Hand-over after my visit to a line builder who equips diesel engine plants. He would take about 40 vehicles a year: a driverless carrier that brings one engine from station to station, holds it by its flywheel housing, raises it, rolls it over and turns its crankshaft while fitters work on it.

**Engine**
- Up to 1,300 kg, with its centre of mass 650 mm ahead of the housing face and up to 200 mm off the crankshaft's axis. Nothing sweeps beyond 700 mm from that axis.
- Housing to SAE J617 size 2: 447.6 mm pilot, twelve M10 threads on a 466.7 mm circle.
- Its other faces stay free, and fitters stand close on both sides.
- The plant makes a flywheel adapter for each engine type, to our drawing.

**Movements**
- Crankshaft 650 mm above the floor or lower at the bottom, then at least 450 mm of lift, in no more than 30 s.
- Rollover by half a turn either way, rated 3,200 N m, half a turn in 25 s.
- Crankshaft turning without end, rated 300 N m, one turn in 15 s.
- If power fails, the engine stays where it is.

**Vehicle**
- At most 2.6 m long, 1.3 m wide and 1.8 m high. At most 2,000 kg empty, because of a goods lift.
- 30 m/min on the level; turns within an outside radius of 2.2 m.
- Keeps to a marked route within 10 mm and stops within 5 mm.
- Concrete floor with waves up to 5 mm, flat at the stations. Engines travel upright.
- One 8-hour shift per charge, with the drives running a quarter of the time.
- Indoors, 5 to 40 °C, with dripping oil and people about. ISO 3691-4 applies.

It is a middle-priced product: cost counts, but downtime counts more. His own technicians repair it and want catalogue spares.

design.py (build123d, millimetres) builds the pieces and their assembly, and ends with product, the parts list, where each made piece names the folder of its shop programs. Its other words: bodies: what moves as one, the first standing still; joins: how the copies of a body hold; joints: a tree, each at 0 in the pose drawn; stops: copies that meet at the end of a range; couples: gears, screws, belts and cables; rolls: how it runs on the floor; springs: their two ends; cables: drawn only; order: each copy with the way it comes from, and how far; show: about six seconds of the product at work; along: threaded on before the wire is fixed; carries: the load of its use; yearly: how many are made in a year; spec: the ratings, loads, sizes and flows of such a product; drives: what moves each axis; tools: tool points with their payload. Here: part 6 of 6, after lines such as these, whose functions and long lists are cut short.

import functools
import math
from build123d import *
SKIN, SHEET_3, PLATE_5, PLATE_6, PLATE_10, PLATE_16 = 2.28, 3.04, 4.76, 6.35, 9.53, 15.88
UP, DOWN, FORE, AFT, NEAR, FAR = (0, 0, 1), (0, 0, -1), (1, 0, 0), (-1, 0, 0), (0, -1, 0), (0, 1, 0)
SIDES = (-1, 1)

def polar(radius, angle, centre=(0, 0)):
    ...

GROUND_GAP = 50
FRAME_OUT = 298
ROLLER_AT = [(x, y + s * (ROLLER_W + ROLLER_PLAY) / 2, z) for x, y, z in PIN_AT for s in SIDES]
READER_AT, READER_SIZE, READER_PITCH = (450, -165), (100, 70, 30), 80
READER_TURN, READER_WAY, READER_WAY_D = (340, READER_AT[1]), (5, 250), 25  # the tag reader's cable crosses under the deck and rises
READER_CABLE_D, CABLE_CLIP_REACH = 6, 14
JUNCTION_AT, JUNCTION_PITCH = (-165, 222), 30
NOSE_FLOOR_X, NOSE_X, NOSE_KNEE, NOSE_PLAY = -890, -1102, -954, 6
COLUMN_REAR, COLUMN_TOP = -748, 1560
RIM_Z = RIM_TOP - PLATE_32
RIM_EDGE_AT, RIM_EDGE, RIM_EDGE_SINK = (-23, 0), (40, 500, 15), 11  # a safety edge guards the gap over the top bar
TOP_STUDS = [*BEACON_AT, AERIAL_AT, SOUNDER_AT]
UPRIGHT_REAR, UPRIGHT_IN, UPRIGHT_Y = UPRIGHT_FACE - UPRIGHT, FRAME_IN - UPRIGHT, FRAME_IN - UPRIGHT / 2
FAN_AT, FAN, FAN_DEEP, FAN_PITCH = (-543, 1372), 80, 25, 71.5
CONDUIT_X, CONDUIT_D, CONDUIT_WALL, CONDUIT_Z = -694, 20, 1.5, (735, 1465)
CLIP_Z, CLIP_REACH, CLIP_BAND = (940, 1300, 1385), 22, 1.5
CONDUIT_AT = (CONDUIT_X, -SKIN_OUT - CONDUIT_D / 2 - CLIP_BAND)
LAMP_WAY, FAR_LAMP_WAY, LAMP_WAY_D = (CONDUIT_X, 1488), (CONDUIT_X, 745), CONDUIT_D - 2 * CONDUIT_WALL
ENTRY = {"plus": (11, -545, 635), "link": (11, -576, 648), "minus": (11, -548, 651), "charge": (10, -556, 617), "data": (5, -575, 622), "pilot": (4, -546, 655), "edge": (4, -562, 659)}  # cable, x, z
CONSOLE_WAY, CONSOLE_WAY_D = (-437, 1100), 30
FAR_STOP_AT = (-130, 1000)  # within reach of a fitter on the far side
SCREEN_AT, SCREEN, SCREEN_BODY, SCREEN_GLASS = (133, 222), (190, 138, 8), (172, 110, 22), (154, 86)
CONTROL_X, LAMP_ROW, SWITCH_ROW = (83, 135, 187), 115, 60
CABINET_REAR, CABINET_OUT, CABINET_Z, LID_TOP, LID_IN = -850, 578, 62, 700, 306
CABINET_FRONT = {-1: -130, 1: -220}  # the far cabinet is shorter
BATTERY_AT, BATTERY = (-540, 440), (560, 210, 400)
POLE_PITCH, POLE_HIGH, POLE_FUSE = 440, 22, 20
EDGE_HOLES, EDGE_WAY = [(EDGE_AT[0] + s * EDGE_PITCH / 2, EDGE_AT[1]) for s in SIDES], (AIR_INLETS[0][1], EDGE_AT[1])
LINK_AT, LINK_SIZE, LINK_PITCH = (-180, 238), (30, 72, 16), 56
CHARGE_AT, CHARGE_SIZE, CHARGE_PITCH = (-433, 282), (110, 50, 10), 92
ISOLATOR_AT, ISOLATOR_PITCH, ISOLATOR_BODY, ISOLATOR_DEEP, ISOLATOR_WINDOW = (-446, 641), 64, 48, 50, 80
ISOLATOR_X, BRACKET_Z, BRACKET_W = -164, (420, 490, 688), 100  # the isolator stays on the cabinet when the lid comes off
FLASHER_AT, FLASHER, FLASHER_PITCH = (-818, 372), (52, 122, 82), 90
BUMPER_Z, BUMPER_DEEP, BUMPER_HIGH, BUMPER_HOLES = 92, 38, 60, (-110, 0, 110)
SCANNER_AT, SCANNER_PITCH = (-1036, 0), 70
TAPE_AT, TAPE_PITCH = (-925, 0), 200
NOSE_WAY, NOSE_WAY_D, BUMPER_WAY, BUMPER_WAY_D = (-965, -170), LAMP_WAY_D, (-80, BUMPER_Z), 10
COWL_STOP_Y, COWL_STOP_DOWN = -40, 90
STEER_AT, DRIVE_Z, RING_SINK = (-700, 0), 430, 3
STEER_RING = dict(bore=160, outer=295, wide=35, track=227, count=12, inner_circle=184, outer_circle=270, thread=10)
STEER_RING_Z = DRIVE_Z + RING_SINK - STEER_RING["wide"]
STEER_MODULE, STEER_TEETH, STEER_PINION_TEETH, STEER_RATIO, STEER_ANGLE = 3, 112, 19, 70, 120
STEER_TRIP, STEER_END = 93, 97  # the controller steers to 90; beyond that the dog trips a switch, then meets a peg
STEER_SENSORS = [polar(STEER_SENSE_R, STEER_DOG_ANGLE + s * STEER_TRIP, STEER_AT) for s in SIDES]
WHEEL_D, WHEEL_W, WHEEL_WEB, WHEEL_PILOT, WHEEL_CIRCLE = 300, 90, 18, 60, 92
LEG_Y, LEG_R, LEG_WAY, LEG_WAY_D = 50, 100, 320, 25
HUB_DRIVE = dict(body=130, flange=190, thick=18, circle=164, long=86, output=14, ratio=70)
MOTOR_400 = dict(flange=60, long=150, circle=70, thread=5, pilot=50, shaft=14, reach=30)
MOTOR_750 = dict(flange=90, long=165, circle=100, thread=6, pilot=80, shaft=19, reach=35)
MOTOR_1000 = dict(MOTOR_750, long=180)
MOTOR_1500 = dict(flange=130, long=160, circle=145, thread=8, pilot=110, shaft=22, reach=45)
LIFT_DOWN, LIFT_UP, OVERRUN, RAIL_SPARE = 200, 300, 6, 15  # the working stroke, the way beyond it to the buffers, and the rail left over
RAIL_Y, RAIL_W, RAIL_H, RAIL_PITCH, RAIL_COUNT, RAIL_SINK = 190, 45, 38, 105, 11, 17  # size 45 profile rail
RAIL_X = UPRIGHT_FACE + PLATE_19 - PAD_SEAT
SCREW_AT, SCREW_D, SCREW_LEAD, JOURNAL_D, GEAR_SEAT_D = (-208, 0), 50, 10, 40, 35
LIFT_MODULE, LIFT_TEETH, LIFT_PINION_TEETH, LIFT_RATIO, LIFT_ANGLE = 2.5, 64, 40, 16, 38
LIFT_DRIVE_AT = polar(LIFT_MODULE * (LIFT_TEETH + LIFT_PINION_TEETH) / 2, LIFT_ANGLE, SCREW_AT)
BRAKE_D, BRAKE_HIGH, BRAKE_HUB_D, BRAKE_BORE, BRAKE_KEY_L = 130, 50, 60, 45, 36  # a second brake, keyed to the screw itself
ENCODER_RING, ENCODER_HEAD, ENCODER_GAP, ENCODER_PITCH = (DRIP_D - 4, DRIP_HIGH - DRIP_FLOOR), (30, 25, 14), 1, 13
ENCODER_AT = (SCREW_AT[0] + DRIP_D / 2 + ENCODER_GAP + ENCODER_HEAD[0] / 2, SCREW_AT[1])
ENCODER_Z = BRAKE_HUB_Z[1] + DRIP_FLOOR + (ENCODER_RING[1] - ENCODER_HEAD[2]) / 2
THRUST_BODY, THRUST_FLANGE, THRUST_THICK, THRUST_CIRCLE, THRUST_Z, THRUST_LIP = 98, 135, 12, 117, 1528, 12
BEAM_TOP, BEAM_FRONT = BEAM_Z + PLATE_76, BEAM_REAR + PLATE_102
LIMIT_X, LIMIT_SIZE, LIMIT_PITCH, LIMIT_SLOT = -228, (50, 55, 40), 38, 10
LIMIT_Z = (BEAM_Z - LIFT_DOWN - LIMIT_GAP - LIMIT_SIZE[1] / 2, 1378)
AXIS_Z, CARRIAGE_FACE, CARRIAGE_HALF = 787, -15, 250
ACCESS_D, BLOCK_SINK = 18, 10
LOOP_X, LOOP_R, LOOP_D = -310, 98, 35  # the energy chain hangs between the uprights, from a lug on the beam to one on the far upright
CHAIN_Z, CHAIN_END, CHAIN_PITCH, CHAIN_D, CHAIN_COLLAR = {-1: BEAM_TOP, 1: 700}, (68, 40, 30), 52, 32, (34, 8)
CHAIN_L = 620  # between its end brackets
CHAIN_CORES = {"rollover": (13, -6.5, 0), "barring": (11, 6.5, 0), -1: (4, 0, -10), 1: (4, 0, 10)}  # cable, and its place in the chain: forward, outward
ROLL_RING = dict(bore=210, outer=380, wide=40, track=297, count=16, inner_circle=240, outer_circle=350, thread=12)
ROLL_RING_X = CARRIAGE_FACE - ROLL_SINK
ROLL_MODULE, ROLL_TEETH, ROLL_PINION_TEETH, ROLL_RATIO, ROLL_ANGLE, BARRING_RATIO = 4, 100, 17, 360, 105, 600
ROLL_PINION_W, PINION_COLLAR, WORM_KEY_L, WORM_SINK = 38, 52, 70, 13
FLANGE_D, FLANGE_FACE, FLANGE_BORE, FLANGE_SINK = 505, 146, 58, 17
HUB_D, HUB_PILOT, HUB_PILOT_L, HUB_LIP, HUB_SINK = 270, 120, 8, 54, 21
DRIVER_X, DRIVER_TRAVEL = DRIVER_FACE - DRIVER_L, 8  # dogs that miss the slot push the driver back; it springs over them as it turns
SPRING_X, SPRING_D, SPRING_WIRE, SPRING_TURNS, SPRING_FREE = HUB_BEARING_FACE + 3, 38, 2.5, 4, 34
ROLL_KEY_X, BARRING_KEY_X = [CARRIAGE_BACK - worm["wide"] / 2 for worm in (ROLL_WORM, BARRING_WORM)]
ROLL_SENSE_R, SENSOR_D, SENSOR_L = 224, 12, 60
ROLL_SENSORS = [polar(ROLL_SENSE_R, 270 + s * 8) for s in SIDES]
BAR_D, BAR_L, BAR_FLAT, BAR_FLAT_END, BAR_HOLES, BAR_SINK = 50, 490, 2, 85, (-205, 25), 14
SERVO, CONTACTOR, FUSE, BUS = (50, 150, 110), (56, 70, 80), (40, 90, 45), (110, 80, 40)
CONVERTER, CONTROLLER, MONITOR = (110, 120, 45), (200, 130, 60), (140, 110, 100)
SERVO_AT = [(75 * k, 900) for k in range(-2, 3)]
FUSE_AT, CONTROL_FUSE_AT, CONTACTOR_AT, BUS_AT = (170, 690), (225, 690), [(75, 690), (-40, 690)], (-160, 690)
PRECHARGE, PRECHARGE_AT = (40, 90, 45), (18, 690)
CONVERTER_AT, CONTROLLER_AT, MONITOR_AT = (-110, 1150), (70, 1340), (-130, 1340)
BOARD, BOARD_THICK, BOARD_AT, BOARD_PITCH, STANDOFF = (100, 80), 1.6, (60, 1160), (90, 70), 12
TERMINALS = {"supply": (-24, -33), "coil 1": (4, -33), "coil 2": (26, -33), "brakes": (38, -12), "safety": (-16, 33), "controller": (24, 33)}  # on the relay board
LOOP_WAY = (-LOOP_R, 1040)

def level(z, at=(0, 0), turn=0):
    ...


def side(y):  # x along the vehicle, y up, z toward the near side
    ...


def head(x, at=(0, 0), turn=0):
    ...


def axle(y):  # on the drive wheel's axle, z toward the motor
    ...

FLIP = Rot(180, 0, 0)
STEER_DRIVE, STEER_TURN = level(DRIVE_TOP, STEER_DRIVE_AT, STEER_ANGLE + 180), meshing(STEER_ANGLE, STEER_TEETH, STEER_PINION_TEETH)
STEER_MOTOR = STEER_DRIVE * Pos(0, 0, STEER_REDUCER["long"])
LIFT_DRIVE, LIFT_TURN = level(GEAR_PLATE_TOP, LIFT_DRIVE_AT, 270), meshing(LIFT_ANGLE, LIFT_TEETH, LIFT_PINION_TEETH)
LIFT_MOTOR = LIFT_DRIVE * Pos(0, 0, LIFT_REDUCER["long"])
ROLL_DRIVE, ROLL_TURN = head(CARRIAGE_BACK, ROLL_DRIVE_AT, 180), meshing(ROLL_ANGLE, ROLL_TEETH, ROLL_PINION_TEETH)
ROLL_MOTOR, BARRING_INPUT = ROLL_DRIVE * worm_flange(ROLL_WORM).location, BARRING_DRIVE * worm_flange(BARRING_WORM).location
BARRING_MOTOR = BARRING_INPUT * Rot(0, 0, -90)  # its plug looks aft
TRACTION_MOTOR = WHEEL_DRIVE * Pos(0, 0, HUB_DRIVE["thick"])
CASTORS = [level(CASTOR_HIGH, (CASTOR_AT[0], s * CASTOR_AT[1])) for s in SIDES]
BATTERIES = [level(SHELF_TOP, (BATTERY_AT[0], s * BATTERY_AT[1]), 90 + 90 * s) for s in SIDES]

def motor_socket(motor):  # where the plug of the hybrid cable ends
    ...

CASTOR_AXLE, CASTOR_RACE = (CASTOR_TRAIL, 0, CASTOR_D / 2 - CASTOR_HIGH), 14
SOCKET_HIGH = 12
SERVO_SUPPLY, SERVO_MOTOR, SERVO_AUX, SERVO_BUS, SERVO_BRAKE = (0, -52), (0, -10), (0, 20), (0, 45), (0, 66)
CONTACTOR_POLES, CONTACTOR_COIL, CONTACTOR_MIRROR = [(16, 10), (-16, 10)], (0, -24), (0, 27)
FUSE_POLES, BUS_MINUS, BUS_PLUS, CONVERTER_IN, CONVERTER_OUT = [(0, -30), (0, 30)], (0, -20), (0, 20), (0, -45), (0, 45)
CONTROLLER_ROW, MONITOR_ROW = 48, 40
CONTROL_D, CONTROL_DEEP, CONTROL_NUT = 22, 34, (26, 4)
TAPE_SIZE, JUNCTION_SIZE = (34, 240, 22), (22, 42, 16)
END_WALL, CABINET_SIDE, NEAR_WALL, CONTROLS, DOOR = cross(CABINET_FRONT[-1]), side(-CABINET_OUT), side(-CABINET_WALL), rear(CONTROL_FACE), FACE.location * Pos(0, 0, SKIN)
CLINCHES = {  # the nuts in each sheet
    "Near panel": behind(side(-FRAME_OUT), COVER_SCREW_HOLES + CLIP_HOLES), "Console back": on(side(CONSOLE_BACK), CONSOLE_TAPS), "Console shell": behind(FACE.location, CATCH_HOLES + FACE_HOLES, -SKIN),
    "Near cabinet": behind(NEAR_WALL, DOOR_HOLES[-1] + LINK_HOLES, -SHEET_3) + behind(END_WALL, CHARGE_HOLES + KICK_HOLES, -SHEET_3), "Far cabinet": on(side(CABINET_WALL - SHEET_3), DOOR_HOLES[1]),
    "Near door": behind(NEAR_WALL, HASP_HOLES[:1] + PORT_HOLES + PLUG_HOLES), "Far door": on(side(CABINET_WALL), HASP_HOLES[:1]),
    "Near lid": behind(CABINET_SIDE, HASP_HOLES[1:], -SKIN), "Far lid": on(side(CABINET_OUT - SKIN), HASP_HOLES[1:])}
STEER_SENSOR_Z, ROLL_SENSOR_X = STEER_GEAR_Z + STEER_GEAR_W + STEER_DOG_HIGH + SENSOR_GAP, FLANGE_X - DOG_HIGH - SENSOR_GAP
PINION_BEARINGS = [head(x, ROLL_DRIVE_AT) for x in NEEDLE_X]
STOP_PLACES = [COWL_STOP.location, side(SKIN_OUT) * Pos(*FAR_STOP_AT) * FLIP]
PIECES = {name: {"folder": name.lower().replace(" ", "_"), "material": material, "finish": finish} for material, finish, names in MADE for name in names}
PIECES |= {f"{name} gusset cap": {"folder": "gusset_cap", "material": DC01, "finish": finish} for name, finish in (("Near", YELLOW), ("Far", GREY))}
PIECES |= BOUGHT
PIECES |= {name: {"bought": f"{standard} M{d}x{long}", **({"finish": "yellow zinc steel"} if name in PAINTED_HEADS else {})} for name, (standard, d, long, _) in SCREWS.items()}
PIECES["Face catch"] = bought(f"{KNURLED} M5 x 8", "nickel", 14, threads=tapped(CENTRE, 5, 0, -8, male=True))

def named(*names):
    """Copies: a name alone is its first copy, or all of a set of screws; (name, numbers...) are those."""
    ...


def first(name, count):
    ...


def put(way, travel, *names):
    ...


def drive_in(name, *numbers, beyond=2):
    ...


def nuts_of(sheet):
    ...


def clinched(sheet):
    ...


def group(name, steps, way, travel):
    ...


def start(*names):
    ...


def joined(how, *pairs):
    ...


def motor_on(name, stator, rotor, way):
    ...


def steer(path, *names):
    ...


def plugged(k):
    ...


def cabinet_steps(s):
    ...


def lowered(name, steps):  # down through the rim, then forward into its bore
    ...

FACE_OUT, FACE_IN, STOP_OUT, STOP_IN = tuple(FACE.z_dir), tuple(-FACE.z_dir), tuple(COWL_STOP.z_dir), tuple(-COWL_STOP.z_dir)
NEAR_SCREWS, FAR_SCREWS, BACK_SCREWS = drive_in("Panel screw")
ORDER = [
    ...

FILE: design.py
    put(NEAR, 20, "Junction"), *drive_in("Junction screw"), put(UP, 30, first("Buffer post", 2), first("Pillar", 4)), *drive_in("Buffer post screw"),
    put(UP, 30, ("Buffer", 1, 2)), put(DOWN, 30, ("Buffer", 3, 4)),
    *group("lift drive", [
        start("Gear plate"), put(UP, 30, "Screw brake stator", "Screw brake rotor"), *drive_in("Brake screw"),
        put(UP, 30, "Encoder post"), *drive_in("Encoder post screw"),
        put(UP, 70, "Lift reducer case", "Lift reducer output", "Lift reducer input"), *drive_in("Lift reducer screw"),
        *motor_on("Lift", "Lift motor stator", "Lift motor rotor", UP), put((*polar(1, LIFT_TURN), 0), 15, ("Pinion key", 2)), put(DOWN, 40, "Lift pinion"), put(DOWN, 20, ("End washer", 2)), put(DOWN, 20, ("Shaft lock washer", 2)),
        *drive_in("Lift pinion screw"), put(DOWN, 90, "Gear guard"), plugged(2), *drive_in("Guard screw")], UP, 70),
    put(NEAR, 60, first("Limit switch", 2)), *drive_in("Limit switch screw"),
    # The screw goes in with its nuts and beam. Until it hangs in its thrust bearings, it stands on a block under the deck frame's window and carries nothing else.
    {"group": "lift screw", "steps": [start("Ball screw", "Ball nut", "Safety nut"), put(FAR, 15, ("Grease nipple", 2)), put(UP, 1060, "Nut beam"), *drive_in("Ball nut screw"),
                                      *group("drip cup", [start("Drip cup"), put(UP, 20, "Encoder ring")], DOWN, 140), put(FORE, 15, "Brake key")]},
    {"put": ["@lift screw"], "path": [(0, 0, 230), (65, 0, 0), (0, 0, 1220)]},
    put(DOWN, 140, "Foot bearing outer ring", "Foot bearing inner ring"),
    put(UP, 30, "Encoder head"), *drive_in("Encoder screw"),
    put(UP, 20, "Loop lug"), *drive_in("Loop lug screw"), put(DOWN, 20, first("Chain end", 2)), *drive_in("Chain screw", beyond=CHAIN_COLLAR[1] + 2),
    # The carriage is screwed to its guide blocks only, and rests on two props over the lower buffers until the beam takes it; its drives come down through the rim
    *group("carriage", [start("Carriage plate"), put(AFT, 20, first("Carriage web", 2)), put(AFT, 20, "Near back bar", "Far back bar"), put(NEAR, 20, "Lift flag"), *drive_in("Flag screw")], FORE, 330),
    *drive_in("Block screw", beyond=BLOCK_SINK + 2),
    *lowered("barring drive", [start("Barring reducer case", "Barring worm wheel", "Barring worm"), *motor_on("Barring", ("Small motor stator", 2), ("Small motor rotor", 2), UP)]),
    put(FORE, 50, ("Dowel", 5)), *drive_in("Barring reducer screw"),
    *lowered("rollover drive", [start("Rollover reducer case", "Rollover worm wheel", "Rollover worm"), *motor_on("Rollover", "Rollover motor stator", "Rollover motor rotor", DOWN)]),
    put(FORE, 50, ("Dowel", 4)), *drive_in("Rollover reducer screw", beyond=WORM_SINK + 2),
    # Column top and thrust bearings: the screw now hangs from the top plate
    put(DOWN, 20, "Rim edge"), *drive_in("Rim edge screw", beyond=RIM_EDGE_SINK + 2),
    put(UP, 30, ("Dowel", 1, 2)), put(UP, 60, "Top plate"), *drive_in("Top screw"), *drive_in("Sling bolt"),
    *group("thrust housing", [start("Thrust housing"), put(DOWN, 20, "Shaft seal")], UP, 80),
    *[put(UP, 70, ("Taper bearing cup", k), ("Taper bearing cone", k)) for k in (1, 2)], put(UP, 30, "Nut spacer"), put(UP, 30, "Lock nut"), *drive_in("Locking screw"),
    # With its brake released the screw is turned by hand, until the beam stands behind the back bars and can be dowelled and bolted to them
    *[steer([(50, 0, 0), (0, 0, -30), (200, 0, 0)], name) for name in (("Hardened pin", 4, 5), "Beam screw")],
    # At the top of the stroke the nut centres the thrust housing, which is then screwed down
    put(UP, 30, "Thrust shim"), put(UP, 30, "Thrust cap"), *drive_in("Thrust screw"),
    # At the foot of the stroke it centres the gear plate, which is then screwed down; its dowel holes are reamed on into the deck frame
    *[step for k in (1, 2, 4) for step in drive_in("Pillar screw", k)], steer([(0, 0, 115), (0, 16, 0), (260, 0, 0)], ("Pillar screw", 3)), put(UP, 110, first("Pull dowel", 2)),
    steer([(10, 0, 0), (0, 0, -130)], "Lift key"), put(DOWN, 120, "Lift gear"), put(DOWN, 80, "Lift washer"), put(DOWN, 80, "Lift lock washer"), *drive_in("Lift gear screw"),
    put(DOWN, 20, "Belly cover"), *drive_in("Belly screw"),
    # Head
    put(FORE, 30, "Rollover outer ring", "Rollover inner ring"), *drive_in("Rollover ring screw"),
    *group("cartridge", [start("Pinion cartridge"), put(AFT, 30, "Tail bearing outer ring"), put(FORE, 30, "Pinion bearing outer ring")], FORE, 80), *drive_in("Cartridge screw"),
    *group("rollover pinion", [start("Rollover pinion"), put(AFT, 200, "Pinion bearing inner ring"), put(AFT, 170, "Pinion spacer"), put(AFT, 160, "Tail bearing inner ring"),
                               put((0, *polar(1, ROLL_TURN)), 15, "Rollover key")], FORE, 200),
    put(AFT, 15, ("Lift washer", 2)), put(AFT, 10, ("Lift lock washer", 2)), *drive_in("Rollover pinion screw"), put(FORE, 50, "Rollover gear"),
    *group("hub", [start("Hub"), *group("barring shaft", [start("Barring shaft"), put(AFT, 250, "Head bearing outer ring", "Head bearing inner ring"), put(AFT, 230, "Shaft circlip"),
                                                        put(FAR, 15, "Barring key")], FORE, 280), put(FORE, 50, "Bore circlip")], FORE, 220),
    *drive_in("Hub screw", beyond=HUB_SINK + 2),
    *group("gear case", [start("Case band"), put(FORE, 20, "Case cover"), put(AFT, 20, first("Case lug", 4)), put(FORE, 80, ("Proximity switch", 3, 4)), put(FORE, 30, ("Sensor nut", 5, 6)),
                         put(AFT, 60, ("Sensor nut", 7, 8)), plugged(3)], FORE, 150),
    *drive_in("Case screw"), put(FORE, 30, ("Dowel", 3)), *group("flange", [start("Flange"), *group("dog", [start("Rollover dog"), put(FORE, 30, "Dog nut")], AFT, 20)], FORE, 50), *drive_in("Flange screw"),
    put(FORE, 70, "Driver spring"), put(FORE, 50, "Barring driver"), put(FORE, 30, "Driver washer"), put(FORE, 30, "Driver lock washer"), *drive_in("Driver screw"),
    *group("top bar", [start("Top bar"), put(FAR, 40, "Bar cap"), *drive_in("Bar cap screw")], UP, 20), *drive_in("Top bar screw", beyond=BAR_SINK + 2),
    # Electrics
    put(UP, 30, ("Grease nipple", 1), first("Beacon", 2), "Aerial", "Sounder", "Top hatch"), *drive_in("Hatch screw"),
    *group("control plate", [
        start("Control plate"), put(AFT, 20, "Loop bush", first("Servo drive", 5), first("Contactor", 2), "Precharge unit", "Main fuse", "Control fuse", "Bus block", "Converter", "Vehicle controller", "Safety controller", first("Standoff", 4)),
        *drive_in("Unit screw"), put(AFT, 20, "Relay board"), *drive_in("Board screw")], AFT, 120),
    *drive_in("Control plate screw"), put(UP, 30, "Scanner"), *drive_in("Scanner screw"),
    # Covers
    put(UP, 10, "Root cover", "Inner cover", "Outer cover", "Roller hatch"), *drive_in("Deck screw"), put(UP, 20, "Rest pad"), *drive_in("Rest pad screw"),
    *group("near panel", [
        *clinched("Near panel"), put(NEAR, 15, "Lower cover", "Service cover", "Upper cover", "Foot cover", "Duct cover", "Header cover", "Vent plate", ("Cable bush", 3), "Near cable entry", "Console grommet"),
        *drive_in("Cover screw"), put(FAR, 10, "Fan"), *drive_in("Fan screw")], NEAR, 40),
    put(NEAR, 10, ("Middle panel", 1), ("Front strip", 1)), NEAR_SCREWS,
    *group("console", [*clinched("Console back"), *group("console shell", clinched("Console shell"), NEAR, 20), put(DOWN, 20, ("Console end", 1)), put(UP, 20, ("Console end", 2))], NEAR, 20),
    *drive_in("Console screw", beyond=150), *drive_in("Console back screw"),
    *group("far panel", [start("Far panel"), put(FAR, 40, ("Cable bush", 4), "Far cable entry")], FAR, 40),
    *group("far middle panel", [start("Far middle panel"), put(FAR, 40, ("Emergency stop", 2)), put(NEAR, 40, ("Control nut", 8))], FAR, 40),
    put(FAR, 10, ("Front strip", 2)), FAR_SCREWS, put(AFT, 10, "Back panel", "Back door"), BACK_SCREWS,
    put(NEAR, 100, "Near skirt"), put(FAR, 100, "Far skirt"), put(NEAR, 40, "Near gusset cap", "Skirt strip"), put(FAR, 40, "Far gusset cap"), *drive_in("Skirt screw"),
    *group("conduit", [start("Conduit"), *[put(UP, 560, ("Conduit clip", k)) for k in (1, 2, 3)], put(DOWN, 15, ("Cable bush", 1)), put(UP, 15, ("Cable bush", 2))], NEAR, 20),
    *drive_in("Clip screw"), *cabinet_steps(-1), *cabinet_steps(1),
    *group("console face", [
        start("Console face"), put(FACE_OUT, 40, "Screen case", "Screen glass"), *drive_in("Screen screw"), put(FACE_OUT, 40, first("Signal lamp", 2), "Axis selector", "Key switch", "Run button", "Console emergency stop"),
        put(FACE_IN, 40, first("Control nut", 6))], FACE_OUT, 50),
    *drive_in("Face screw"), *drive_in("Face catch"),
    *group("nose", [
        start("Nose wall"), put(UP, 20, "Nose top"), put(UP, 20, first("Cowl cheek", 2)), put(AFT, 20, "Cowl"), put(AFT, 130, "Bumper"), *drive_in("Bumper screw"),
        put(STOP_OUT, 40, ("Emergency stop", 1)), put(STOP_IN, 40, ("Control nut", 7))], AFT, 360),
    *drive_in("Nose screw"),
]

# MIG fillet welds on the frames, TIG corner seams on the sheet boxes
WELDS = joined(
    "weld", ("Deck frame", [first("Side plate", 2), first("Upright", 2)]), *[(("Ledge", k), [("Side plate", k)]) for k in (1, 2)], ("Nose floor", [first("Side plate", 2)]),
    (first("Cross tie", 2), [first("Upright", 2)]), ("Top rim", [first("Upright", 2), first("Post", 6), first("Corner post", 2), first("Buffer boss", 2)]), (("Upright", 2), [first("Switch plate", 2), "Chain lug"]),
    *[(("Upright", k), [("Side plate", k), ("Rail pad", k)]) for k in (1, 2)], *[(("Side plate", k), [("Post", 3 * k - 2, 3 * k - 1, 3 * k), ("Corner post", k)]) for k in (1, 2)],
    ("Fork top", ["Fork leg", first("Fork rib", 2)]), ("Fork leg", [first("Fork rib", 2)]),
    ("Carriage plate", [first("Carriage web", 2)]), ("Near back bar", [("Carriage web", 1)]), ("Far back bar", [("Carriage web", 2)]),
    ("Steering case band", ["Steering case floor", ("Case lug", 5, 6, 7)]), ("Isolator bracket", ["Near cabinet", "Near cabinet back"]),
    ("Case band", ["Case cover", first("Case lug", 4)]), ("Console shell", ["Console back", first("Console end", 2)]), ("Console back", [first("Console end", 2)]),
    *[(f"{name} cabinet", [f"{name} cabinet back", f"{name} shelf", ("Lid tongue", 2 * k - 1, 2 * k)]) for k, name in ((1, "Near"), (2, "Far"))],
    *[(("Shelf rib", 2 * k - 1, 2 * k), [f"{name} shelf", f"{name} cabinet back", f"{name} cabinet"]) for k, name in ((1, "Near"), (2, "Far"))],
    *[(f"{name} shelf", [f"{name} cabinet back"]) for name in ("Near", "Far")], ("Nose top", ["Nose wall", "Cowl", first("Cowl cheek", 2)]), ("Cowl", [first("Cowl cheek", 2)]))

PRESSED = joined(
    "press", ("Conduit", [("Cable bush", 1, 2)]), ("Near panel", [("Cable bush", 3)]), ("Far panel", [("Cable bush", 4)]), ("Control plate", ["Loop bush"]),
    ("Thrust housing", ["Shaft seal"]), ("Drip cup", ["Encoder ring"]), ("Pinion cartridge", ["Pinion bearing outer ring", "Tail bearing outer ring"]), ("Hub", ["Head bearing outer ring", ("Dowel", 3)]),
    ("Carriage plate", [("Dowel", 4, 5)]), ("Steering gear", ["Hardened pin"]), ("Drive plate", [("Hardened pin", 2, 3)]), ("Nut beam", [("Hardened pin", 4, 5)]),
    ("Top rim", [("Dowel", 1, 2)]), ("Deck frame", [first("Pull dowel", 2)]), ("Ball screw", [first("Taper bearing cone", 2), "Foot bearing inner ring"]),
    ("Rollover pinion", ["Pinion bearing inner ring", "Tail bearing inner ring"]), ("Barring shaft", ["Head bearing inner ring"]),
    ("Nose floor", [("Cable bush", 5)]), ("Fork leg", ["Fork bush"]), *[(sheet, [("Clinch nut", *nuts_of(sheet))]) for sheet in CLINCHES])
CLAMPED = joined(
    "clamp", ("Steering reducer input", [("Small motor rotor", 1)]), ("Barring worm", [("Small motor rotor", 2)]), ("Wheel reducer input", ["Traction motor rotor"]),
    ("Lift reducer input", ["Lift motor rotor"]), ("Rollover worm", ["Rollover motor rotor"]), ("Conduit", [first("Conduit clip", 3)]))
SNAPPED = joined("snap", ("Near panel", ["Near cable entry", "Console grommet"]), ("Far panel", ["Far cable entry"]), ("Barring shaft", ["Shaft circlip"]), ("Hub", ["Bore circlip"]),
                 *[(case, [("Grease grommet", k)]) for k, case in enumerate(("Steering case band", "Gear guard", "Case band"), 1)])
RESTING = joined("rests", (("Battery", 1), ["Near shelf"]), (("Battery", 2), ["Far shelf"]))  # with lid and door off, each slides out sideways on to a lift table

BODIES = {
    "chassis": named("Deck frame"),
    "fork": named("Steering inner ring", "Steering gear", "Steering gear screw", "Hardened pin", "Fork top", "Fork leg", "Fork bush", first("Fork rib", 2), "Fork screw", "Wheel reducer case",
                  "Wheel reducer screw", "Traction motor stator", "Traction motor screw"),
    "steering pinion": named("Steering reducer output", "Steering pinion", ("Pinion key", 1), ("End washer", 1), ("Shaft lock washer", 1), "Steering pinion screw"),
    "steering rotor": named("Steering reducer input", ("Small motor rotor", 1), ("Collar screw", 1)),
    "drive wheel": named("Wheel reducer output", "Wheel centre", "Wheel tread", "Wheel screw"),
    "traction rotor": named("Wheel reducer input", "Traction motor rotor", ("Collar screw", 2)),
    "carriage": named("Carriage plate", first("Carriage web", 2), "Near back bar", "Far back bar", "Nut beam", "Beam screw", ("Hardened pin", 4, 5), "Lift flag", "Flag screw", "Loop lug", "Loop lug screw",
                      "Chain end", ("Chain screw", 1, 2), first("Guide block", 4), "Block screw", "Ball nut", "Safety nut", "Ball nut screw", ("Grease nipple", 2),
                      "Top bar", "Bar cap", "Top bar screw", "Bar cap screw", "Rollover reducer case", "Rollover motor stator", "Rollover reducer screw", "Rollover motor screw", ("Dowel", 4, 5),
                      "Barring reducer case", ("Small motor stator", 2), "Barring reducer screw", "Barring motor screw", "Pinion cartridge", "Cartridge screw", "Pinion bearing outer ring", "Tail bearing outer ring",
                      "Rollover outer ring", "Rollover ring screw", "Case band", "Case cover", first("Case lug", 4), "Case screw", ("Grease grommet", 3), ("Proximity switch", 3, 4), ("Sensor nut", 5, 6, 7, 8)),
    "lift screw": named("Ball screw", "Lift gear", "Lift key", "Lift washer", "Lift lock washer", "Lift gear screw", "Foot bearing inner ring", "Screw brake rotor", "Brake key", "Drip cup", "Encoder ring",
                        first("Taper bearing cone", 2), "Nut spacer", "Lock nut", "Locking screw"),
    "lift pinion": named("Lift reducer output", "Lift pinion", ("Pinion key", 2), ("End washer", 2), ("Shaft lock washer", 2), "Lift pinion screw"),
    "lift rotor": named("Lift reducer input", "Lift motor rotor", ("Collar screw", 3)),
    "flange": named("Flange", "Flange screw", ("Dowel", 3), "Rollover dog", "Dog nut", "Hub", "Hub screw", "Rollover gear", "Rollover inner ring", "Head bearing outer ring", "Bore circlip"),
    "rollover pinion": named("Rollover pinion", "Pinion bearing inner ring", "Pinion spacer", "Tail bearing inner ring", "Rollover key", "Rollover worm wheel", ("Lift washer", 2), ("Lift lock washer", 2), "Rollover pinion screw"),
    "rollover rotor": named("Rollover worm", "Rollover motor rotor", ("Collar screw", 4)),
    "barring shaft": named("Barring shaft", "Head bearing inner ring", "Shaft circlip", "Barring key", "Barring worm wheel", "Driver spring", "Driver washer", "Driver lock washer", "Driver screw"),
    "barring driver": named("Barring driver"),
    "barring rotor": named("Barring worm", ("Small motor rotor", 2), ("Collar screw", 5)),
    **{f"roller {k}": named(("Load roller", k)) for k in range(1, len(ROLLER_AT) + 1)},
    **{f"castor {k}": named(("Castor fork", k)) for k in (1, 2)},
    **{f"castor wheel {k}": named(("Castor wheel", k)) for k in (1, 2)},
}


def hinge(name, on_body, moves, frame, **more):
    return {"name": name, "type": "hinge", "on": on_body, "moves": moves, "at": tuple(frame.position), "axis": tuple(Plane(frame).z_dir), **more}


LIFT_ENDS = [-LIFT_DOWN - OVERRUN, LIFT_UP + OVERRUN]  # the controller uses 500 of these 512
JOINTS = [
    hinge("steering", "chassis", "fork", level(STEER_RING_Z + STEER_RING["wide"] / 2, STEER_AT), range=[-STEER_END, STEER_END]),
    hinge("traction", "fork", "drive wheel", axle(0)),
    {"name": "lift", "type": "slide", "on": "chassis", "moves": "carriage", "at": (RAIL_X + RAIL_H, 0, AXIS_Z), "axis": UP, "range": LIFT_ENDS},
    hinge("rollover", "carriage", "flange", head(ROLL_RING_X + ROLL_RING["wide"] / 2), range=[-180, 180]),
    hinge("barring", "carriage", "barring shaft", head(BARRING_KEY_X)),  # it turns with the rollover unless the crankshaft is to be barred
    {"name": "barring driver", "type": "slide", "on": "barring shaft", "moves": "barring driver", "at": (DRIVER_X, 0, AXIS_Z), "axis": AFT, "range": [0, DRIVER_TRAVEL]},
    hinge("steering pinion", "chassis", "steering pinion", STEER_DRIVE), hinge("steering rotor", "chassis", "steering rotor", STEER_MOTOR),
    hinge("traction rotor", "fork", "traction rotor", TRACTION_MOTOR),
    hinge("lift screw", "chassis", "lift screw", level(THRUST_Z, SCREW_AT)), hinge("lift pinion", "chassis", "lift pinion", LIFT_DRIVE), hinge("lift rotor", "chassis", "lift rotor", LIFT_MOTOR),
    hinge("rollover pinion", "carriage", "rollover pinion", PINION_BEARINGS[0]), hinge("rollover rotor", "carriage", "rollover rotor", ROLL_MOTOR),
    hinge("barring rotor", "carriage", "barring rotor", BARRING_INPUT),
    *[hinge(f"roller {k}", "chassis", f"roller {k}", side(y) * Pos(x, z) * FLIP) for k, (x, y, z) in enumerate(ROLLER_AT, 1)],
    *[hinge(f"castor {k}", "chassis", f"castor {k}", castor * Pos(0, 0, -CASTOR_RACE)) for k, castor in enumerate(CASTORS, 1)],
    *[hinge(f"castor wheel {k}", f"castor {k}", f"castor wheel {k}", castor * Location(CASTOR_AXLE, (-90, 0, 0))) for k, castor in enumerate(CASTORS, 1)],
]


def couple(follows, drive, ratio, *between, **more):
    return {"follows": follows, "drive": drive, "ratio": ratio, "between": named(*between), **more}


COUPLES = [
    couple("steering pinion", "steering", -STEER_TEETH / STEER_PINION_TEETH, "Steering pinion", "Steering gear"),
    couple("steering rotor", "steering pinion", STEER_RATIO, "Steering reducer input", "Steering reducer output", unit=True),
    couple("traction rotor", "traction", HUB_DRIVE["ratio"], "Wheel reducer input", "Wheel reducer output", unit=True),
    couple("lift screw", "lift", -360 / SCREW_LEAD, "Ball screw", "Ball nut", unit=True),
    couple("lift pinion", "lift screw", -LIFT_TEETH / LIFT_PINION_TEETH, "Lift pinion", "Lift gear"),
    couple("lift rotor", "lift pinion", LIFT_RATIO, "Lift reducer input", "Lift reducer output", unit=True),
    couple("rollover pinion", "rollover", -ROLL_TEETH / ROLL_PINION_TEETH, "Rollover pinion", "Rollover gear"),
    couple("rollover rotor", "rollover pinion", ROLL_RATIO, "Rollover worm", "Rollover worm wheel", unit=True),
    couple("barring rotor", "barring", BARRING_RATIO, "Barring worm", "Barring worm wheel", unit=True),
]

# ---- Cables. Each runs straight between its corners; a corner that names a body moves with it, and may give its radius.
# Plugs and the ties that bundle the cables in the column aren't drawn
BEND_RATIO = 3.3
RED, BLACK, ORANGE, SIGNAL, SAFETY = "red rubber", "black rubber", "orange rubber", "grey rubber", "yellow rubber"


def lead(d, finish, *corners):
    points, bodies = [Vector(*c[:3]) for c in corners], [(*c[3:], "chassis")[0] for c in corners]
    radii = [(*c[4:], BEND_RATIO * d)[0] for c in corners]
    ways = [(b - a).normalized() for a, b in zip(points, points[1:])]
    through = [(bodies[0], points[0], ways[0])]
    for body, point, radius, a, b in zip(bodies[1:], points[1:], radii[1:], ways, ways[1:]):
        reach = radius * (b - a).length / (b + a).length
        through += [(body, point - a * reach, a), (body, point + b * reach, b)] if reach > 0.1 else [(body, point, a)]
    through.append((bodies[-1], points[-1], ways[-1]))
    return {"d": d, "finish": finish, "through": [[body, tuple(point), tuple(way)] for body, point, way in through]}


def spot(frame, *place):
    return tuple((frame * Pos(*place)).position)


def socket(size, centre, place, aside=0):
    return spot(CONTROLS, centre[0] + place[0] + aside, centre[1] + place[1], size[2] + SOCKET_HIGH)


def into(lane, end):  # the last two corners of a cable that ends on the control plate
    return (lane, *end[1:]), end


def patch(d, finish, one, lane, other):
    return lead(d, finish, *into(lane, one)[::-1], *into(lane, other))


def outlet(frame, motor, run, body="chassis"):
    x, y, z = motor_socket(motor)
    return (*spot(frame, x, y, z), body), (*spot(frame, x + run, y, z), body)


def pole(s, end, rise=0):  # end is 1 at plus
    return spot(BATTERIES[s > 0], end * POLE_PITCH / 2, 0, BATTERY[2] + POLE_HIGH + rise)


def drive(k, place, aside=0):  # from the far side: lift, steering, traction, rollover, barring
    return socket(SERVO, SERVO_AT[k], place, aside)


def controller(row, pin):  # twelve plugs a row, from the near side
    return socket(CONTROLLER, CONTROLLER_AT, (82.5 - 15 * pin, row * CONTROLLER_ROW))


def monitor(row, pin):  # nine plugs a row, from the near side
    return socket(MONITOR, MONITOR_AT, (56 - 14 * pin, row * MONITOR_ROW))


def terminal(name):
    return spot(CONTROLS * Pos(*BOARD_AT), *TERMINALS[name], STANDOFF + BOARD_THICK)


def riser(lane, y, z, end):  # up or down the bay beside its wall, then across to the plug
    return (lane, y, z), (lane, y, end[2]), *into(lane, end)


def loop(forward=0, outward=0):
    r = LOOP_R + outward
    return [(LOOP_X + forward, s * r, LOOP_Z - outward, "chassis", r - 0.5) for s in SIDES]


def chained(core, z, lane):
    """From a height on the carriage down through the energy chain, and up to the hole in the control plate."""
    _, forward, outward = CHAIN_CORES[core]
    x, y, way = LOOP_X + forward, LOOP_R + outward, LOOP_WAY[1] + forward
    return *carried((x, -y, z), (x, -y, BEAM_TOP - CHAIN_END[2])), *loop(forward, outward), (x, y, way), (lane, y, way)


def entering(name, *ys):  # along y through a cabinet's cable entry
    _, x, z = ENTRY[name]
    return [(x, y, z) for y in ys]


def carried(*corners):
    return [(*corner, "carriage") for corner in corners]


def behind_face(place, deep):
    return spot(DOOR, *place, -deep)


LOOP_Z = (sum(CHAIN_Z.values()) - LIFT_DOWN - OVERRUN - CHAIN_L + math.pi * LOOP_R) / 2 - CHAIN_END[2] - LOOP_R
ISOLATOR_BACK, CHARGE_BACK = ISOLATOR_X - ISOLATOR_DEEP, CABINET_FRONT[-1] - 40
POLES = [socket(CONTACTOR, at, place) for at in CONTACTOR_AT for place in CONTACTOR_POLES]
FUSE_IN, FUSE_OUT = [socket(FUSE, FUSE_AT, place) for place in FUSE_POLES]
SENSOR_END, SWITCH_END, SWITCH_Y = STEER_SENSOR_Z + SENSOR_L + 10, LIMIT_X - LIMIT_SIZE[0] / 2, UPRIGHT_IN - PLATE_6 - LIMIT_SIZE[2] / 2
FLASHER_END = FLASHER_AT[0] + FLASHER[0] / 2
WAY_X, WAY_Z = CONSOLE_WAY
READER_Z = GROUND_GAP - CLIP_BAND - READER_CABLE_D / 2

# Rails. 48 V: two 24 V 200 Ah batteries in series, isolated from the chassis, each with a 150 A fuse on its plus pole. Plus goes in 35 mm2 through the isolator, the 125 A fuse
#   and two contactors in series to the bus block, which gives each drive a fused plus and a minus lead. Travel (105 A peak) and head (115 A peak) never run together.
#   The charging socket lies on the switched side of the isolator; its pilot contacts block every drive while a plug is in.
#   24 V: the converter, fed ahead of the contactors through its own 10 A fuse, gives 10 A at most: 0.75 A to the drives' logic, which stays live in a stop,
#   3.8 A through the relay board's 6.3 A fuse to both controllers, which feed their lamps and sensors, and 3 A through its 4 A fuse and its relays to the contactors' coils and the motor brakes.
# Motors. Each has its own servo drive and one hybrid cable for phases, 24 V brake and encoder: traction 38 A (80 A peak) in 6 mm2, rollover 25 A (50 A) and lift 19 A (40 A) in 2.5 mm2,
#   steering and barring 10 A (25 A) in 1.5 mm2. The drives share one CANopen and safe-torque-off loop between the two controllers.
# Stop circuit. Three emergency stops, bumper, three safety edges, scanner, key switch, run button and charge pilot go to the safety controller. Two of its outputs hold the board's
#   force-guided relays. The first feeds the first contactor's coil and the second relay; the second feeds the other coil and the drives' brake inlets, the only supply of the five motor brakes.
#   So either relay alone cuts the 48 V bus and closes those brakes, whatever a drive's output does. A third output releases the lift screw's own brake, only while the lift is driven and the vehicle controller finds motor and screw in step.
#   To restart, it checks the relays' break contacts and both contactors' mirror contacts, closes the first contactor and the precharge relay, and after a second the other contactor.
#   The vehicle drives itself nose first only; it reverses or crabs at a creep, while the run button is held.
# Vehicle controller. Screen (with its lamps and selector), six end switches, the lift screw's encoder, tape sensor, tag reader, data link, aerial, beacons, sounder, flashers and fan.
#   It releases the rollover only at a flat station and from a crankshaft height of 900. Until the engine is upright again, it holds the vehicle there and stops the lift at that height.
CABLES = [
    # 48 V
    lead(11, RED, pole(-1, 1, POLE_FUSE), pole(-1, 1, 65), (ISOLATOR_BACK, *pole(-1, 1, 65)[1:])),
    lead(11, RED, (ISOLATOR_BACK, -460, ENTRY["plus"][2]), *entering("plus", -460, -250), *into(ENTRY["plus"][1], FUSE_IN)),
    patch(11, RED, FUSE_OUT, -550, POLES[0]), patch(11, RED, POLES[1], -550, POLES[2]), patch(11, RED, POLES[3], -550, socket(BUS, BUS_AT, BUS_PLUS, 40)),
    *[patch(4, RED, socket(PRECHARGE, PRECHARGE_AT, end), -528, socket(CONTACTOR, CONTACTOR_AT[1], (x, y - 6))) for end, (x, y) in zip(FUSE_POLES, CONTACTOR_POLES)],
    lead(11, BLACK, pole(-1, -1), (*pole(-1, -1)[:2], ENTRY["link"][2]), *entering("link", -BATTERY_AT[1], BATTERY_AT[1]), (*pole(1, 1)[:2], ENTRY["link"][2]), pole(1, 1, POLE_FUSE)),
    lead(11, BLACK, pole(1, -1), (*pole(1, -1)[:2], ENTRY["minus"][2]), *entering("minus", BATTERY_AT[1], 250), *into(ENTRY["minus"][1], socket(BUS, BUS_AT, BUS_MINUS, 44))),
    lead(10, RED, (CHARGE_BACK, CHARGE_AT[0] + 15, CHARGE_AT[1]), (-249, CHARGE_AT[0] + 15, CHARGE_AT[1]), (-249, -434, 630), (ISOLATOR_BACK, -434, 630)),
    lead(10, BLACK, (CHARGE_BACK, CHARGE_AT[0] - 15, CHARGE_AT[1]), (-232, CHARGE_AT[0] - 15, CHARGE_AT[1]), (-232, -405, ENTRY["charge"][2]), *entering("charge", -405, 40), *into(ENTRY["charge"][1], socket(BUS, BUS_AT, BUS_MINUS, 28))),
    *[patch(8, finish, socket(BUS, BUS_AT, bar, 11 * k - 46), lane - 9 * k, drive(k, SERVO_SUPPLY, aside)) for finish, bar, lane, aside in ((RED, BUS_PLUS, -575, -7), (BLACK, BUS_MINUS, -622, 7)) for k in range(5)],
    patch(5, RED, socket(FUSE, FUSE_AT, (0, 38)), -500, socket(FUSE, CONTROL_FUSE_AT, FUSE_POLES[1])),
    lead(5, RED, *into(-565, socket(FUSE, CONTROL_FUSE_AT, FUSE_POLES[0]))[::-1], (-565, -190, 1010), *into(-565, socket(CONVERTER, CONVERTER_AT, CONVERTER_IN, 10))),
    lead(5, BLACK, *into(-500, socket(BUS, BUS_AT, BUS_MINUS, 12))[::-1], *riser(-500, 225, 700, socket(CONVERTER, CONVERTER_AT, CONVERTER_IN, -10))),
    # Motors
    lead(13, ORANGE, *outlet(LIFT_MOTOR, MOTOR_750, 95), (LIFT_DRIVE_AT[0], -80, 240), (-392, -80, 240), (-392, 65, 240), (-392, 65, 510), (-675, 65, 510), (-675, 150, 640), *into(-675, drive(0, SERVO_MOTOR))),
    lead(5, SAFETY, (*polar(BRAKE_D / 2, 150, SCREW_AT), 220), (*polar(BRAKE_D / 2 + 25, 150, SCREW_AT), 220), (-370, 45, 220), (-370, 45, 545), (-668, 45, 545), *riser(-668, 215, 545, monitor(1, 6))),
    lead(11, ORANGE, *outlet(STEER_MOTOR, MOTOR_400, 60), *into(-690, drive(1, SERVO_MOTOR))),
    lead(18, ORANGE, *outlet(TRACTION_MOTOR, MOTOR_1500, LEG_WAY - WHEEL_D / 2 - motor_socket(MOTOR_1500)[0], "fork"), (*STEER_AT, LEG_WAY, "fork"), (*STEER_AT, 700), *into(STEER_AT[0], drive(2, SERVO_MOTOR))),
    lead(13, ORANGE, *outlet(ROLL_MOTOR, MOTOR_1000, 58, "carriage"), *chained("rollover", 695, -650), *into(-650, drive(3, SERVO_MOTOR))),
    lead(11, ORANGE, *outlet(BARRING_MOTOR, MOTOR_400, 38, "carriage"), *carried((-187, 75, 720), (-262, 75, 720)), *chained("barring", 720, -665), *into(-665, drive(4, SERVO_MOTOR))),
    # The energy chain's links are drawn as a sheath round its four cables
    lead(CHAIN_D, BLACK, (LOOP_X, -LOOP_R, CHAIN_Z[-1] - CHAIN_END[2], "carriage"), *loop(), (LOOP_X, LOOP_R, CHAIN_Z[1] - CHAIN_END[2])),
    # 24 V, stop channels and the drives' bus
    patch(7, SIGNAL, socket(CONVERTER, CONVERTER_AT, CONVERTER_OUT, 10), -505, terminal("supply")), patch(6, SIGNAL, terminal("controller"), -515, controller(-1, 8)),
    patch(7, SAFETY, terminal("safety"), -556, monitor(-1, 0)), patch(5, SIGNAL, controller(1, 11), -550, monitor(1, 0)),
    *[lead(5, SAFETY, *into(-470, terminal(f"coil {k + 1}"))[::-1], (-470, y, 1090), (-470, y, 600), (-528, y, 600), *into(-528, socket(CONTACTOR, CONTACTOR_AT[k], CONTACTOR_COIL))) for k, y in enumerate((-112, -188))],
    *[patch(4, SAFETY, socket(CONTACTOR, at, CONTACTOR_MIRROR), -680 - 6 * k, monitor(-1, 6 + k)) for k, at in enumerate(CONTACTOR_AT)], patch(4, SAFETY, socket(PRECHARGE, PRECHARGE_AT, (0, 0)), -674, monitor(-1, 8)),
    patch(6, SIGNAL, socket(CONVERTER, CONVERTER_AT, CONVERTER_OUT, -10), -568, drive(0, SERVO_AUX, -5)), *[patch(6, SIGNAL, drive(k, SERVO_AUX, 5), -562, drive(k + 1, SERVO_AUX, -5)) for k in range(4)],
    patch(6, SAFETY, terminal("brakes"), -566, drive(4, SERVO_BRAKE, 5)), *[patch(6, SAFETY, drive(k, SERVO_BRAKE, 5), -562, drive(k + 1, SERVO_BRAKE, -5)) for k in range(4)],
    *[patch(6, SIGNAL, drive(k, SERVO_BUS, 5), -562, drive(k + 1, SERVO_BUS, -5)) for k in range(4)],
    patch(6, SIGNAL, drive(4, SERVO_BUS, 5), -575, controller(-1, 0)), patch(6, SAFETY, drive(0, SERVO_BUS, -5), -575, monitor(-1, 4)),
    # Stop devices
    lead(6, SAFETY, (SCANNER_AT[0], 50, 90), (SCANNER_AT[0], 190, 90), (-975, 230, 90), (-975, 230, 495), *riser(-600, 230, 495, monitor(-1, 3))),
    lead(5, SAFETY, (NOSE_X, *BUMPER_WAY), (-1040, *BUMPER_WAY), (-985, -215, BUMPER_Z), (-985, -215, 495), *riser(-710, -215, 495, monitor(-1, 1))),
    lead(5, SAFETY, spot(STOP_PLACES[0], 0, 0, -CONTROL_DEEP), spot(STOP_PLACES[0], 0, 0, -2 * CONTROL_DEEP), *riser(-722, COWL_STOP_Y, 810, monitor(-1, 2))),
    lead(5, SAFETY, spot(STOP_PLACES[1], 0, 10, 3 - CONTROL_DEEP), (FAR_STOP_AT[0], 269, 260), (-250, 269, 260), (-250, 105, 260), (-368, 105, 260), (-368, 105, 550), (-604, 105, 550), *riser(-604, 240, 550, monitor(-1, 5))),
    lead(4, SAFETY, (RIM_EDGE_AT[0] - RIM_EDGE[0] / 2, 80, RIM_Z - 4), (-120, 80, RIM_Z - 4), *riser(-572, 110, RIM_Z - 12, monitor(1, 4))),
    *[lead(4, SAFETY, (CABINET_REAR, s * EDGE_WAY[0], EDGE_WAY[1]), (-690, s * EDGE_WAY[0], EDGE_WAY[1]), (-690, s * EDGE_WAY[0], ENTRY["edge"][2]), *entering("edge", s * EDGE_WAY[0], s * 265),
           *riser(-584, s * 265, 720, monitor(1, pin))) for s, pin in zip(SIDES, (7, 8))],
    lead(4, SAFETY, (CHARGE_BACK, CHARGE_AT[0], CHARGE_AT[1] - 12), (-200, CHARGE_AT[0], CHARGE_AT[1] - 12), (-200, -320, CHARGE_AT[1] - 12), (-200, -320, ENTRY["pilot"][2]), *entering("pilot", -320, -258),
         *riser(-594, -258, 720, monitor(1, 5))),
    # Console
    lead(7, SIGNAL, behind_face(SCREEN_AT, SCREEN_BODY[2]), behind_face(SCREEN_AT, 60), (WAY_X, -380, WAY_Z + 7), (WAY_X, -250, WAY_Z + 7), *riser(-590, -250, WAY_Z + 7, controller(-1, 1))),
    *[lead(4, SIGNAL, behind_face(place, CONTROL_DEEP), behind_face(place, deep), behind_face((place[0] + aside, SCREEN_AT[1] - 40), deep), behind_face((place[0] + aside, SCREEN_AT[1] - 40), SCREEN_BODY[2]))
      for place, deep, aside in [*[((x, LAMP_ROW), 52, 0) for x in CONTROL_X[:2]], ((CONTROL_X[0], SWITCH_ROW), 62, 15)]],
    *[lead(5, SAFETY, behind_face(place, CONTROL_DEEP), behind_face(place, 60), (WAY_X + 6 * s, -380, WAY_Z - 4), (WAY_X + 6 * s, -236 + 6 * s, WAY_Z - 4), *riser(-604 - 6 * s, -236 + 6 * s, WAY_Z - 4, monitor(1, 2 + s)))
      for s, place in enumerate([(CONTROL_X[1], SWITCH_ROW), (CONTROL_X[2], SWITCH_ROW), (CONTROL_X[2], LAMP_ROW)], -1)],
    # Sensors
    lead(5, SIGNAL, (ENCODER_AT[0], -ENCODER_HEAD[1] / 2, ENCODER_Z + ENCODER_HEAD[2] / 2), (ENCODER_AT[0], -45, ENCODER_Z + ENCODER_HEAD[2] / 2), (-150, -95, 215), (-375, -95, 215), (-375, -95, 530), (-656, -95, 530),
         *riser(-656, -236, 530, controller(-1, 7))),
    lead(5, SIGNAL, (TAPE_AT[0], -TAPE_SIZE[1] / 2, 30), (TAPE_AT[0], NOSE_WAY[1], 30), (*NOSE_WAY, 30), (*NOSE_WAY, 480), (-900, -228, 485), *riser(-620, -228, 485, controller(-1, 2))),
    lead(5, SIGNAL, spot(NEAR_WALL, *LINK_AT, 0), (LINK_AT[0], -545, LINK_AT[1]), (LINK_AT[0], -545, ENTRY["data"][2]), *entering("data", -545, -245), *riser(-628, -245, ENTRY["data"][2], controller(-1, 3))),
    *[lead(4, SIGNAL, (x, y, SENSOR_END), (x, y, 525), *riser(-636, y, 525, controller(-1, pin))) for (x, y), pin in zip(STEER_SENSORS, (4, 11))],
    *[lead(4, SIGNAL, *carried((ROLL_SENSOR_X - SENSOR_L - 10, y, AXIS_Z + z), (-10, y, AXIS_Z + z), (-10, y, 535), (-52, -50 + 3 * s, 535), (-52, -50 + 3 * s, 675)), *chained(s, 675, -644 + 4 * s),
           *into(-644 + 4 * s, controller(-1, pin))) for (y, z), s, pin in zip(ROLL_SENSORS, SIDES, (5, 6))],
    lead(4, SIGNAL, (SWITCH_END, SWITCH_Y, LIMIT_Z[0]), (-275, SWITCH_Y, LIMIT_Z[0]), (-275, SWITCH_Y, 240), (-400, SWITCH_Y, 240), (-400, SWITCH_Y, 515), (-590, SWITCH_Y, 515), *riser(-590, 245, 515, controller(-1, 10))),
    lead(4, SIGNAL, (SWITCH_END, SWITCH_Y, LIMIT_Z[1]), (-400, SWITCH_Y, LIMIT_Z[1]), (-400, SWITCH_Y, 1488), *riser(-560, SWITCH_Y, 1488, controller(1, 10))),
    lead(READER_CABLE_D, SIGNAL, (READER_AT[0] - READER_SIZE[0] / 2, READER_AT[1], READER_Z), (*READER_TURN, READER_Z), (*READER_WAY, READER_Z), (*READER_WAY, 150), (-45, 264, JUNCTION_AT[1]), (JUNCTION_AT[0] + JUNCTION_SIZE[0] / 2, 264, JUNCTION_AT[1])),
    lead(6, SIGNAL, (JUNCTION_AT[0] - JUNCTION_SIZE[0] / 2, 264, JUNCTION_AT[1]), (-240, 264, JUNCTION_AT[1]), (-240, 110, JUNCTION_AT[1]), (-385, 110, JUNCTION_AT[1]), (-385, 110, 535), (-612, 110, 535), *riser(-612, 252, 535, controller(-1, 9))),
    # Lamps, aerial and fan
    lead(5, BLACK, (FLASHER_END, -330, LID_TOP + 12), (*CONDUIT_AT, LID_TOP + 12), (*CONDUIT_AT, LAMP_WAY[1]), *riser(CONDUIT_X, -245, LAMP_WAY[1], controller(1, 2))),
    lead(5, BLACK, (FLASHER_END, 330, FAR_LAMP_WAY[1]), (CONDUIT_X, 330, FAR_LAMP_WAY[1]), *riser(CONDUIT_X, 260, FAR_LAMP_WAY[1], controller(1, 8))),
    lead(4, BLACK, (FAN_AT[0] - FAN / 2, FAN_DEEP / 2 - FRAME_OUT, FAN_AT[1] - 20), (-620, FAN_DEEP / 2 - FRAME_OUT, FAN_AT[1] - 20), *riser(-620, -220, FAN_AT[1] - 20, controller(1, 0))),
    *[lead(5, BLACK, (x, y, COLUMN_TOP - 24), (x, y, 1470), *riser(lane, y, 1470, controller(1, pin))) for (x, y), lane, pin in zip(TOP_STUDS, (-640, -650, -630, -614), (1, 7, 6, 3))],
]
PAYLOAD_KG, ENGINE_REACH, ENGINE_RISE = 1300, 650, 200  # an engine's centre of mass lies so far before the flange, and above its crankshaft
PAYLOAD_N, ENGINE_CENTRE, ROLL_TORQUE, BARRING_TORQUE = 9.81 * PAYLOAD_KG, [FLANGE_FACE + ENGINE_REACH, 0, AXIS_Z + ENGINE_RISE], 3200, 300

product = {
    "name": "Engine assembly assist mobile robot",
    "yearly": 40,
    "pieces": PIECES,
    "bodies": BODIES,
    "joins": WELDS + PRESSED + CLAMPED + SNAPPED + RESTING,
    "joints": JOINTS,
    "couples": COUPLES,
    "stops": [{"joint": joint, "at": at, "between": named(*pair)} for joint, at, *pair in (
        ("lift", LIFT_ENDS[0], "Far back bar", ("Buffer", 2)), ("lift", LIFT_ENDS[1], "Far back bar", ("Buffer", 4)),
        ("steering", -STEER_END, "Hardened pin", ("Hardened pin", 2)), ("steering", STEER_END, "Hardened pin", ("Hardened pin", 3)),
        ("barring driver", 0, "Barring driver", "Driver washer"), ("barring driver", DRIVER_TRAVEL, "Barring driver", "Barring shaft"))],
    "springs": [{"copy": "Driver spring-1", "from": ["barring shaft", (SPRING_X, 0, AXIS_Z)], "to": ["barring driver", (DRIVER_X, 0, AXIS_Z)]}],
    "drives": [
        {"joint": "traction", "by": named("Traction motor stator", "Traction motor rotor"), "rated": 300, "peak": 600, "speed": 230, "brake": True},  # 4.8 N m x 70 x 0.9; 36 m/min
        {"joint": "steering", "by": named(("Small motor stator", 1), ("Small motor rotor", 1)), "rated": 450, "peak": 900, "speed": 30, "brake": True},  # 1.27 N m x 413 x 0.87
        {"joint": "lift", "by": named("Lift motor stator", "Lift motor rotor"), "rated": 28000, "peak": 32000, "speed": 19, "brake": True},  # 2.4 N m x 25.6 x 0.75 on a lead of 10; the current limit holds the peak to what the head bears
        {"joint": "rollover", "by": named("Rollover motor stator", "Rollover motor rotor"), "rated": ROLL_TORQUE, "peak": 4000, "speed": 8.5, "brake": True},  # 3.2 N m x 2118 x 0.48, limited to what the worm reducer bears
        {"joint": "barring", "by": named(("Small motor stator", 2), ("Small motor rotor", 2)), "rated": BARRING_TORQUE, "peak": 450, "speed": 30, "brake": True},  # 1.27 N m x 600 x 0.4
    ],
    "tools": [{"on": "Flange-1", "at": ENGINE_CENTRE, "payload_kg": PAYLOAD_KG}],
    "rolls": {"along": AFT, "wheels": [["traction", "Wheel tread-1"], *[[f"roller {k}", f"Load roller-{k}"] for k in range(1, len(ROLLER_AT) + 1)], *[[f"castor wheel {k}", f"Castor wheel-{k}"] for k in (1, 2)]]},
    "carries": [{"on": ["Flange-1"], "newtons": PAYLOAD_N}],
    "cables": CABLES,
    "order": ORDER,
    "show": [
        {"move": {"roll": 500}, "seconds": 1.2}, {"move": {"steering": 50, "lift": LIFT_UP}, "seconds": 1.3}, {"move": {"rollover": 180, "barring": 180}, "seconds": 1.4},
        {"move": {"barring": 540}, "seconds": 1}, {"move": {"rollover": 0, "barring": 360, "lift": -LIFT_DOWN, "steering": 0}, "seconds": 1.5}, {"move": {"lift": 0, "roll": 800}, "seconds": 1},
    ],
    "spec": {
        "size": [None, 1200, 1600],
        "grams": 1800000, "volts": 48,
        "loads": [{"on": "Flange-1", "newtons": PAYLOAD_N, "way": DOWN, "at": ENGINE_CENTRE}, {"joint": "rollover", "newton_metres": ROLL_TORQUE}, {"joint": "barring", "newton_metres": BARRING_TORQUE}],
    },
}
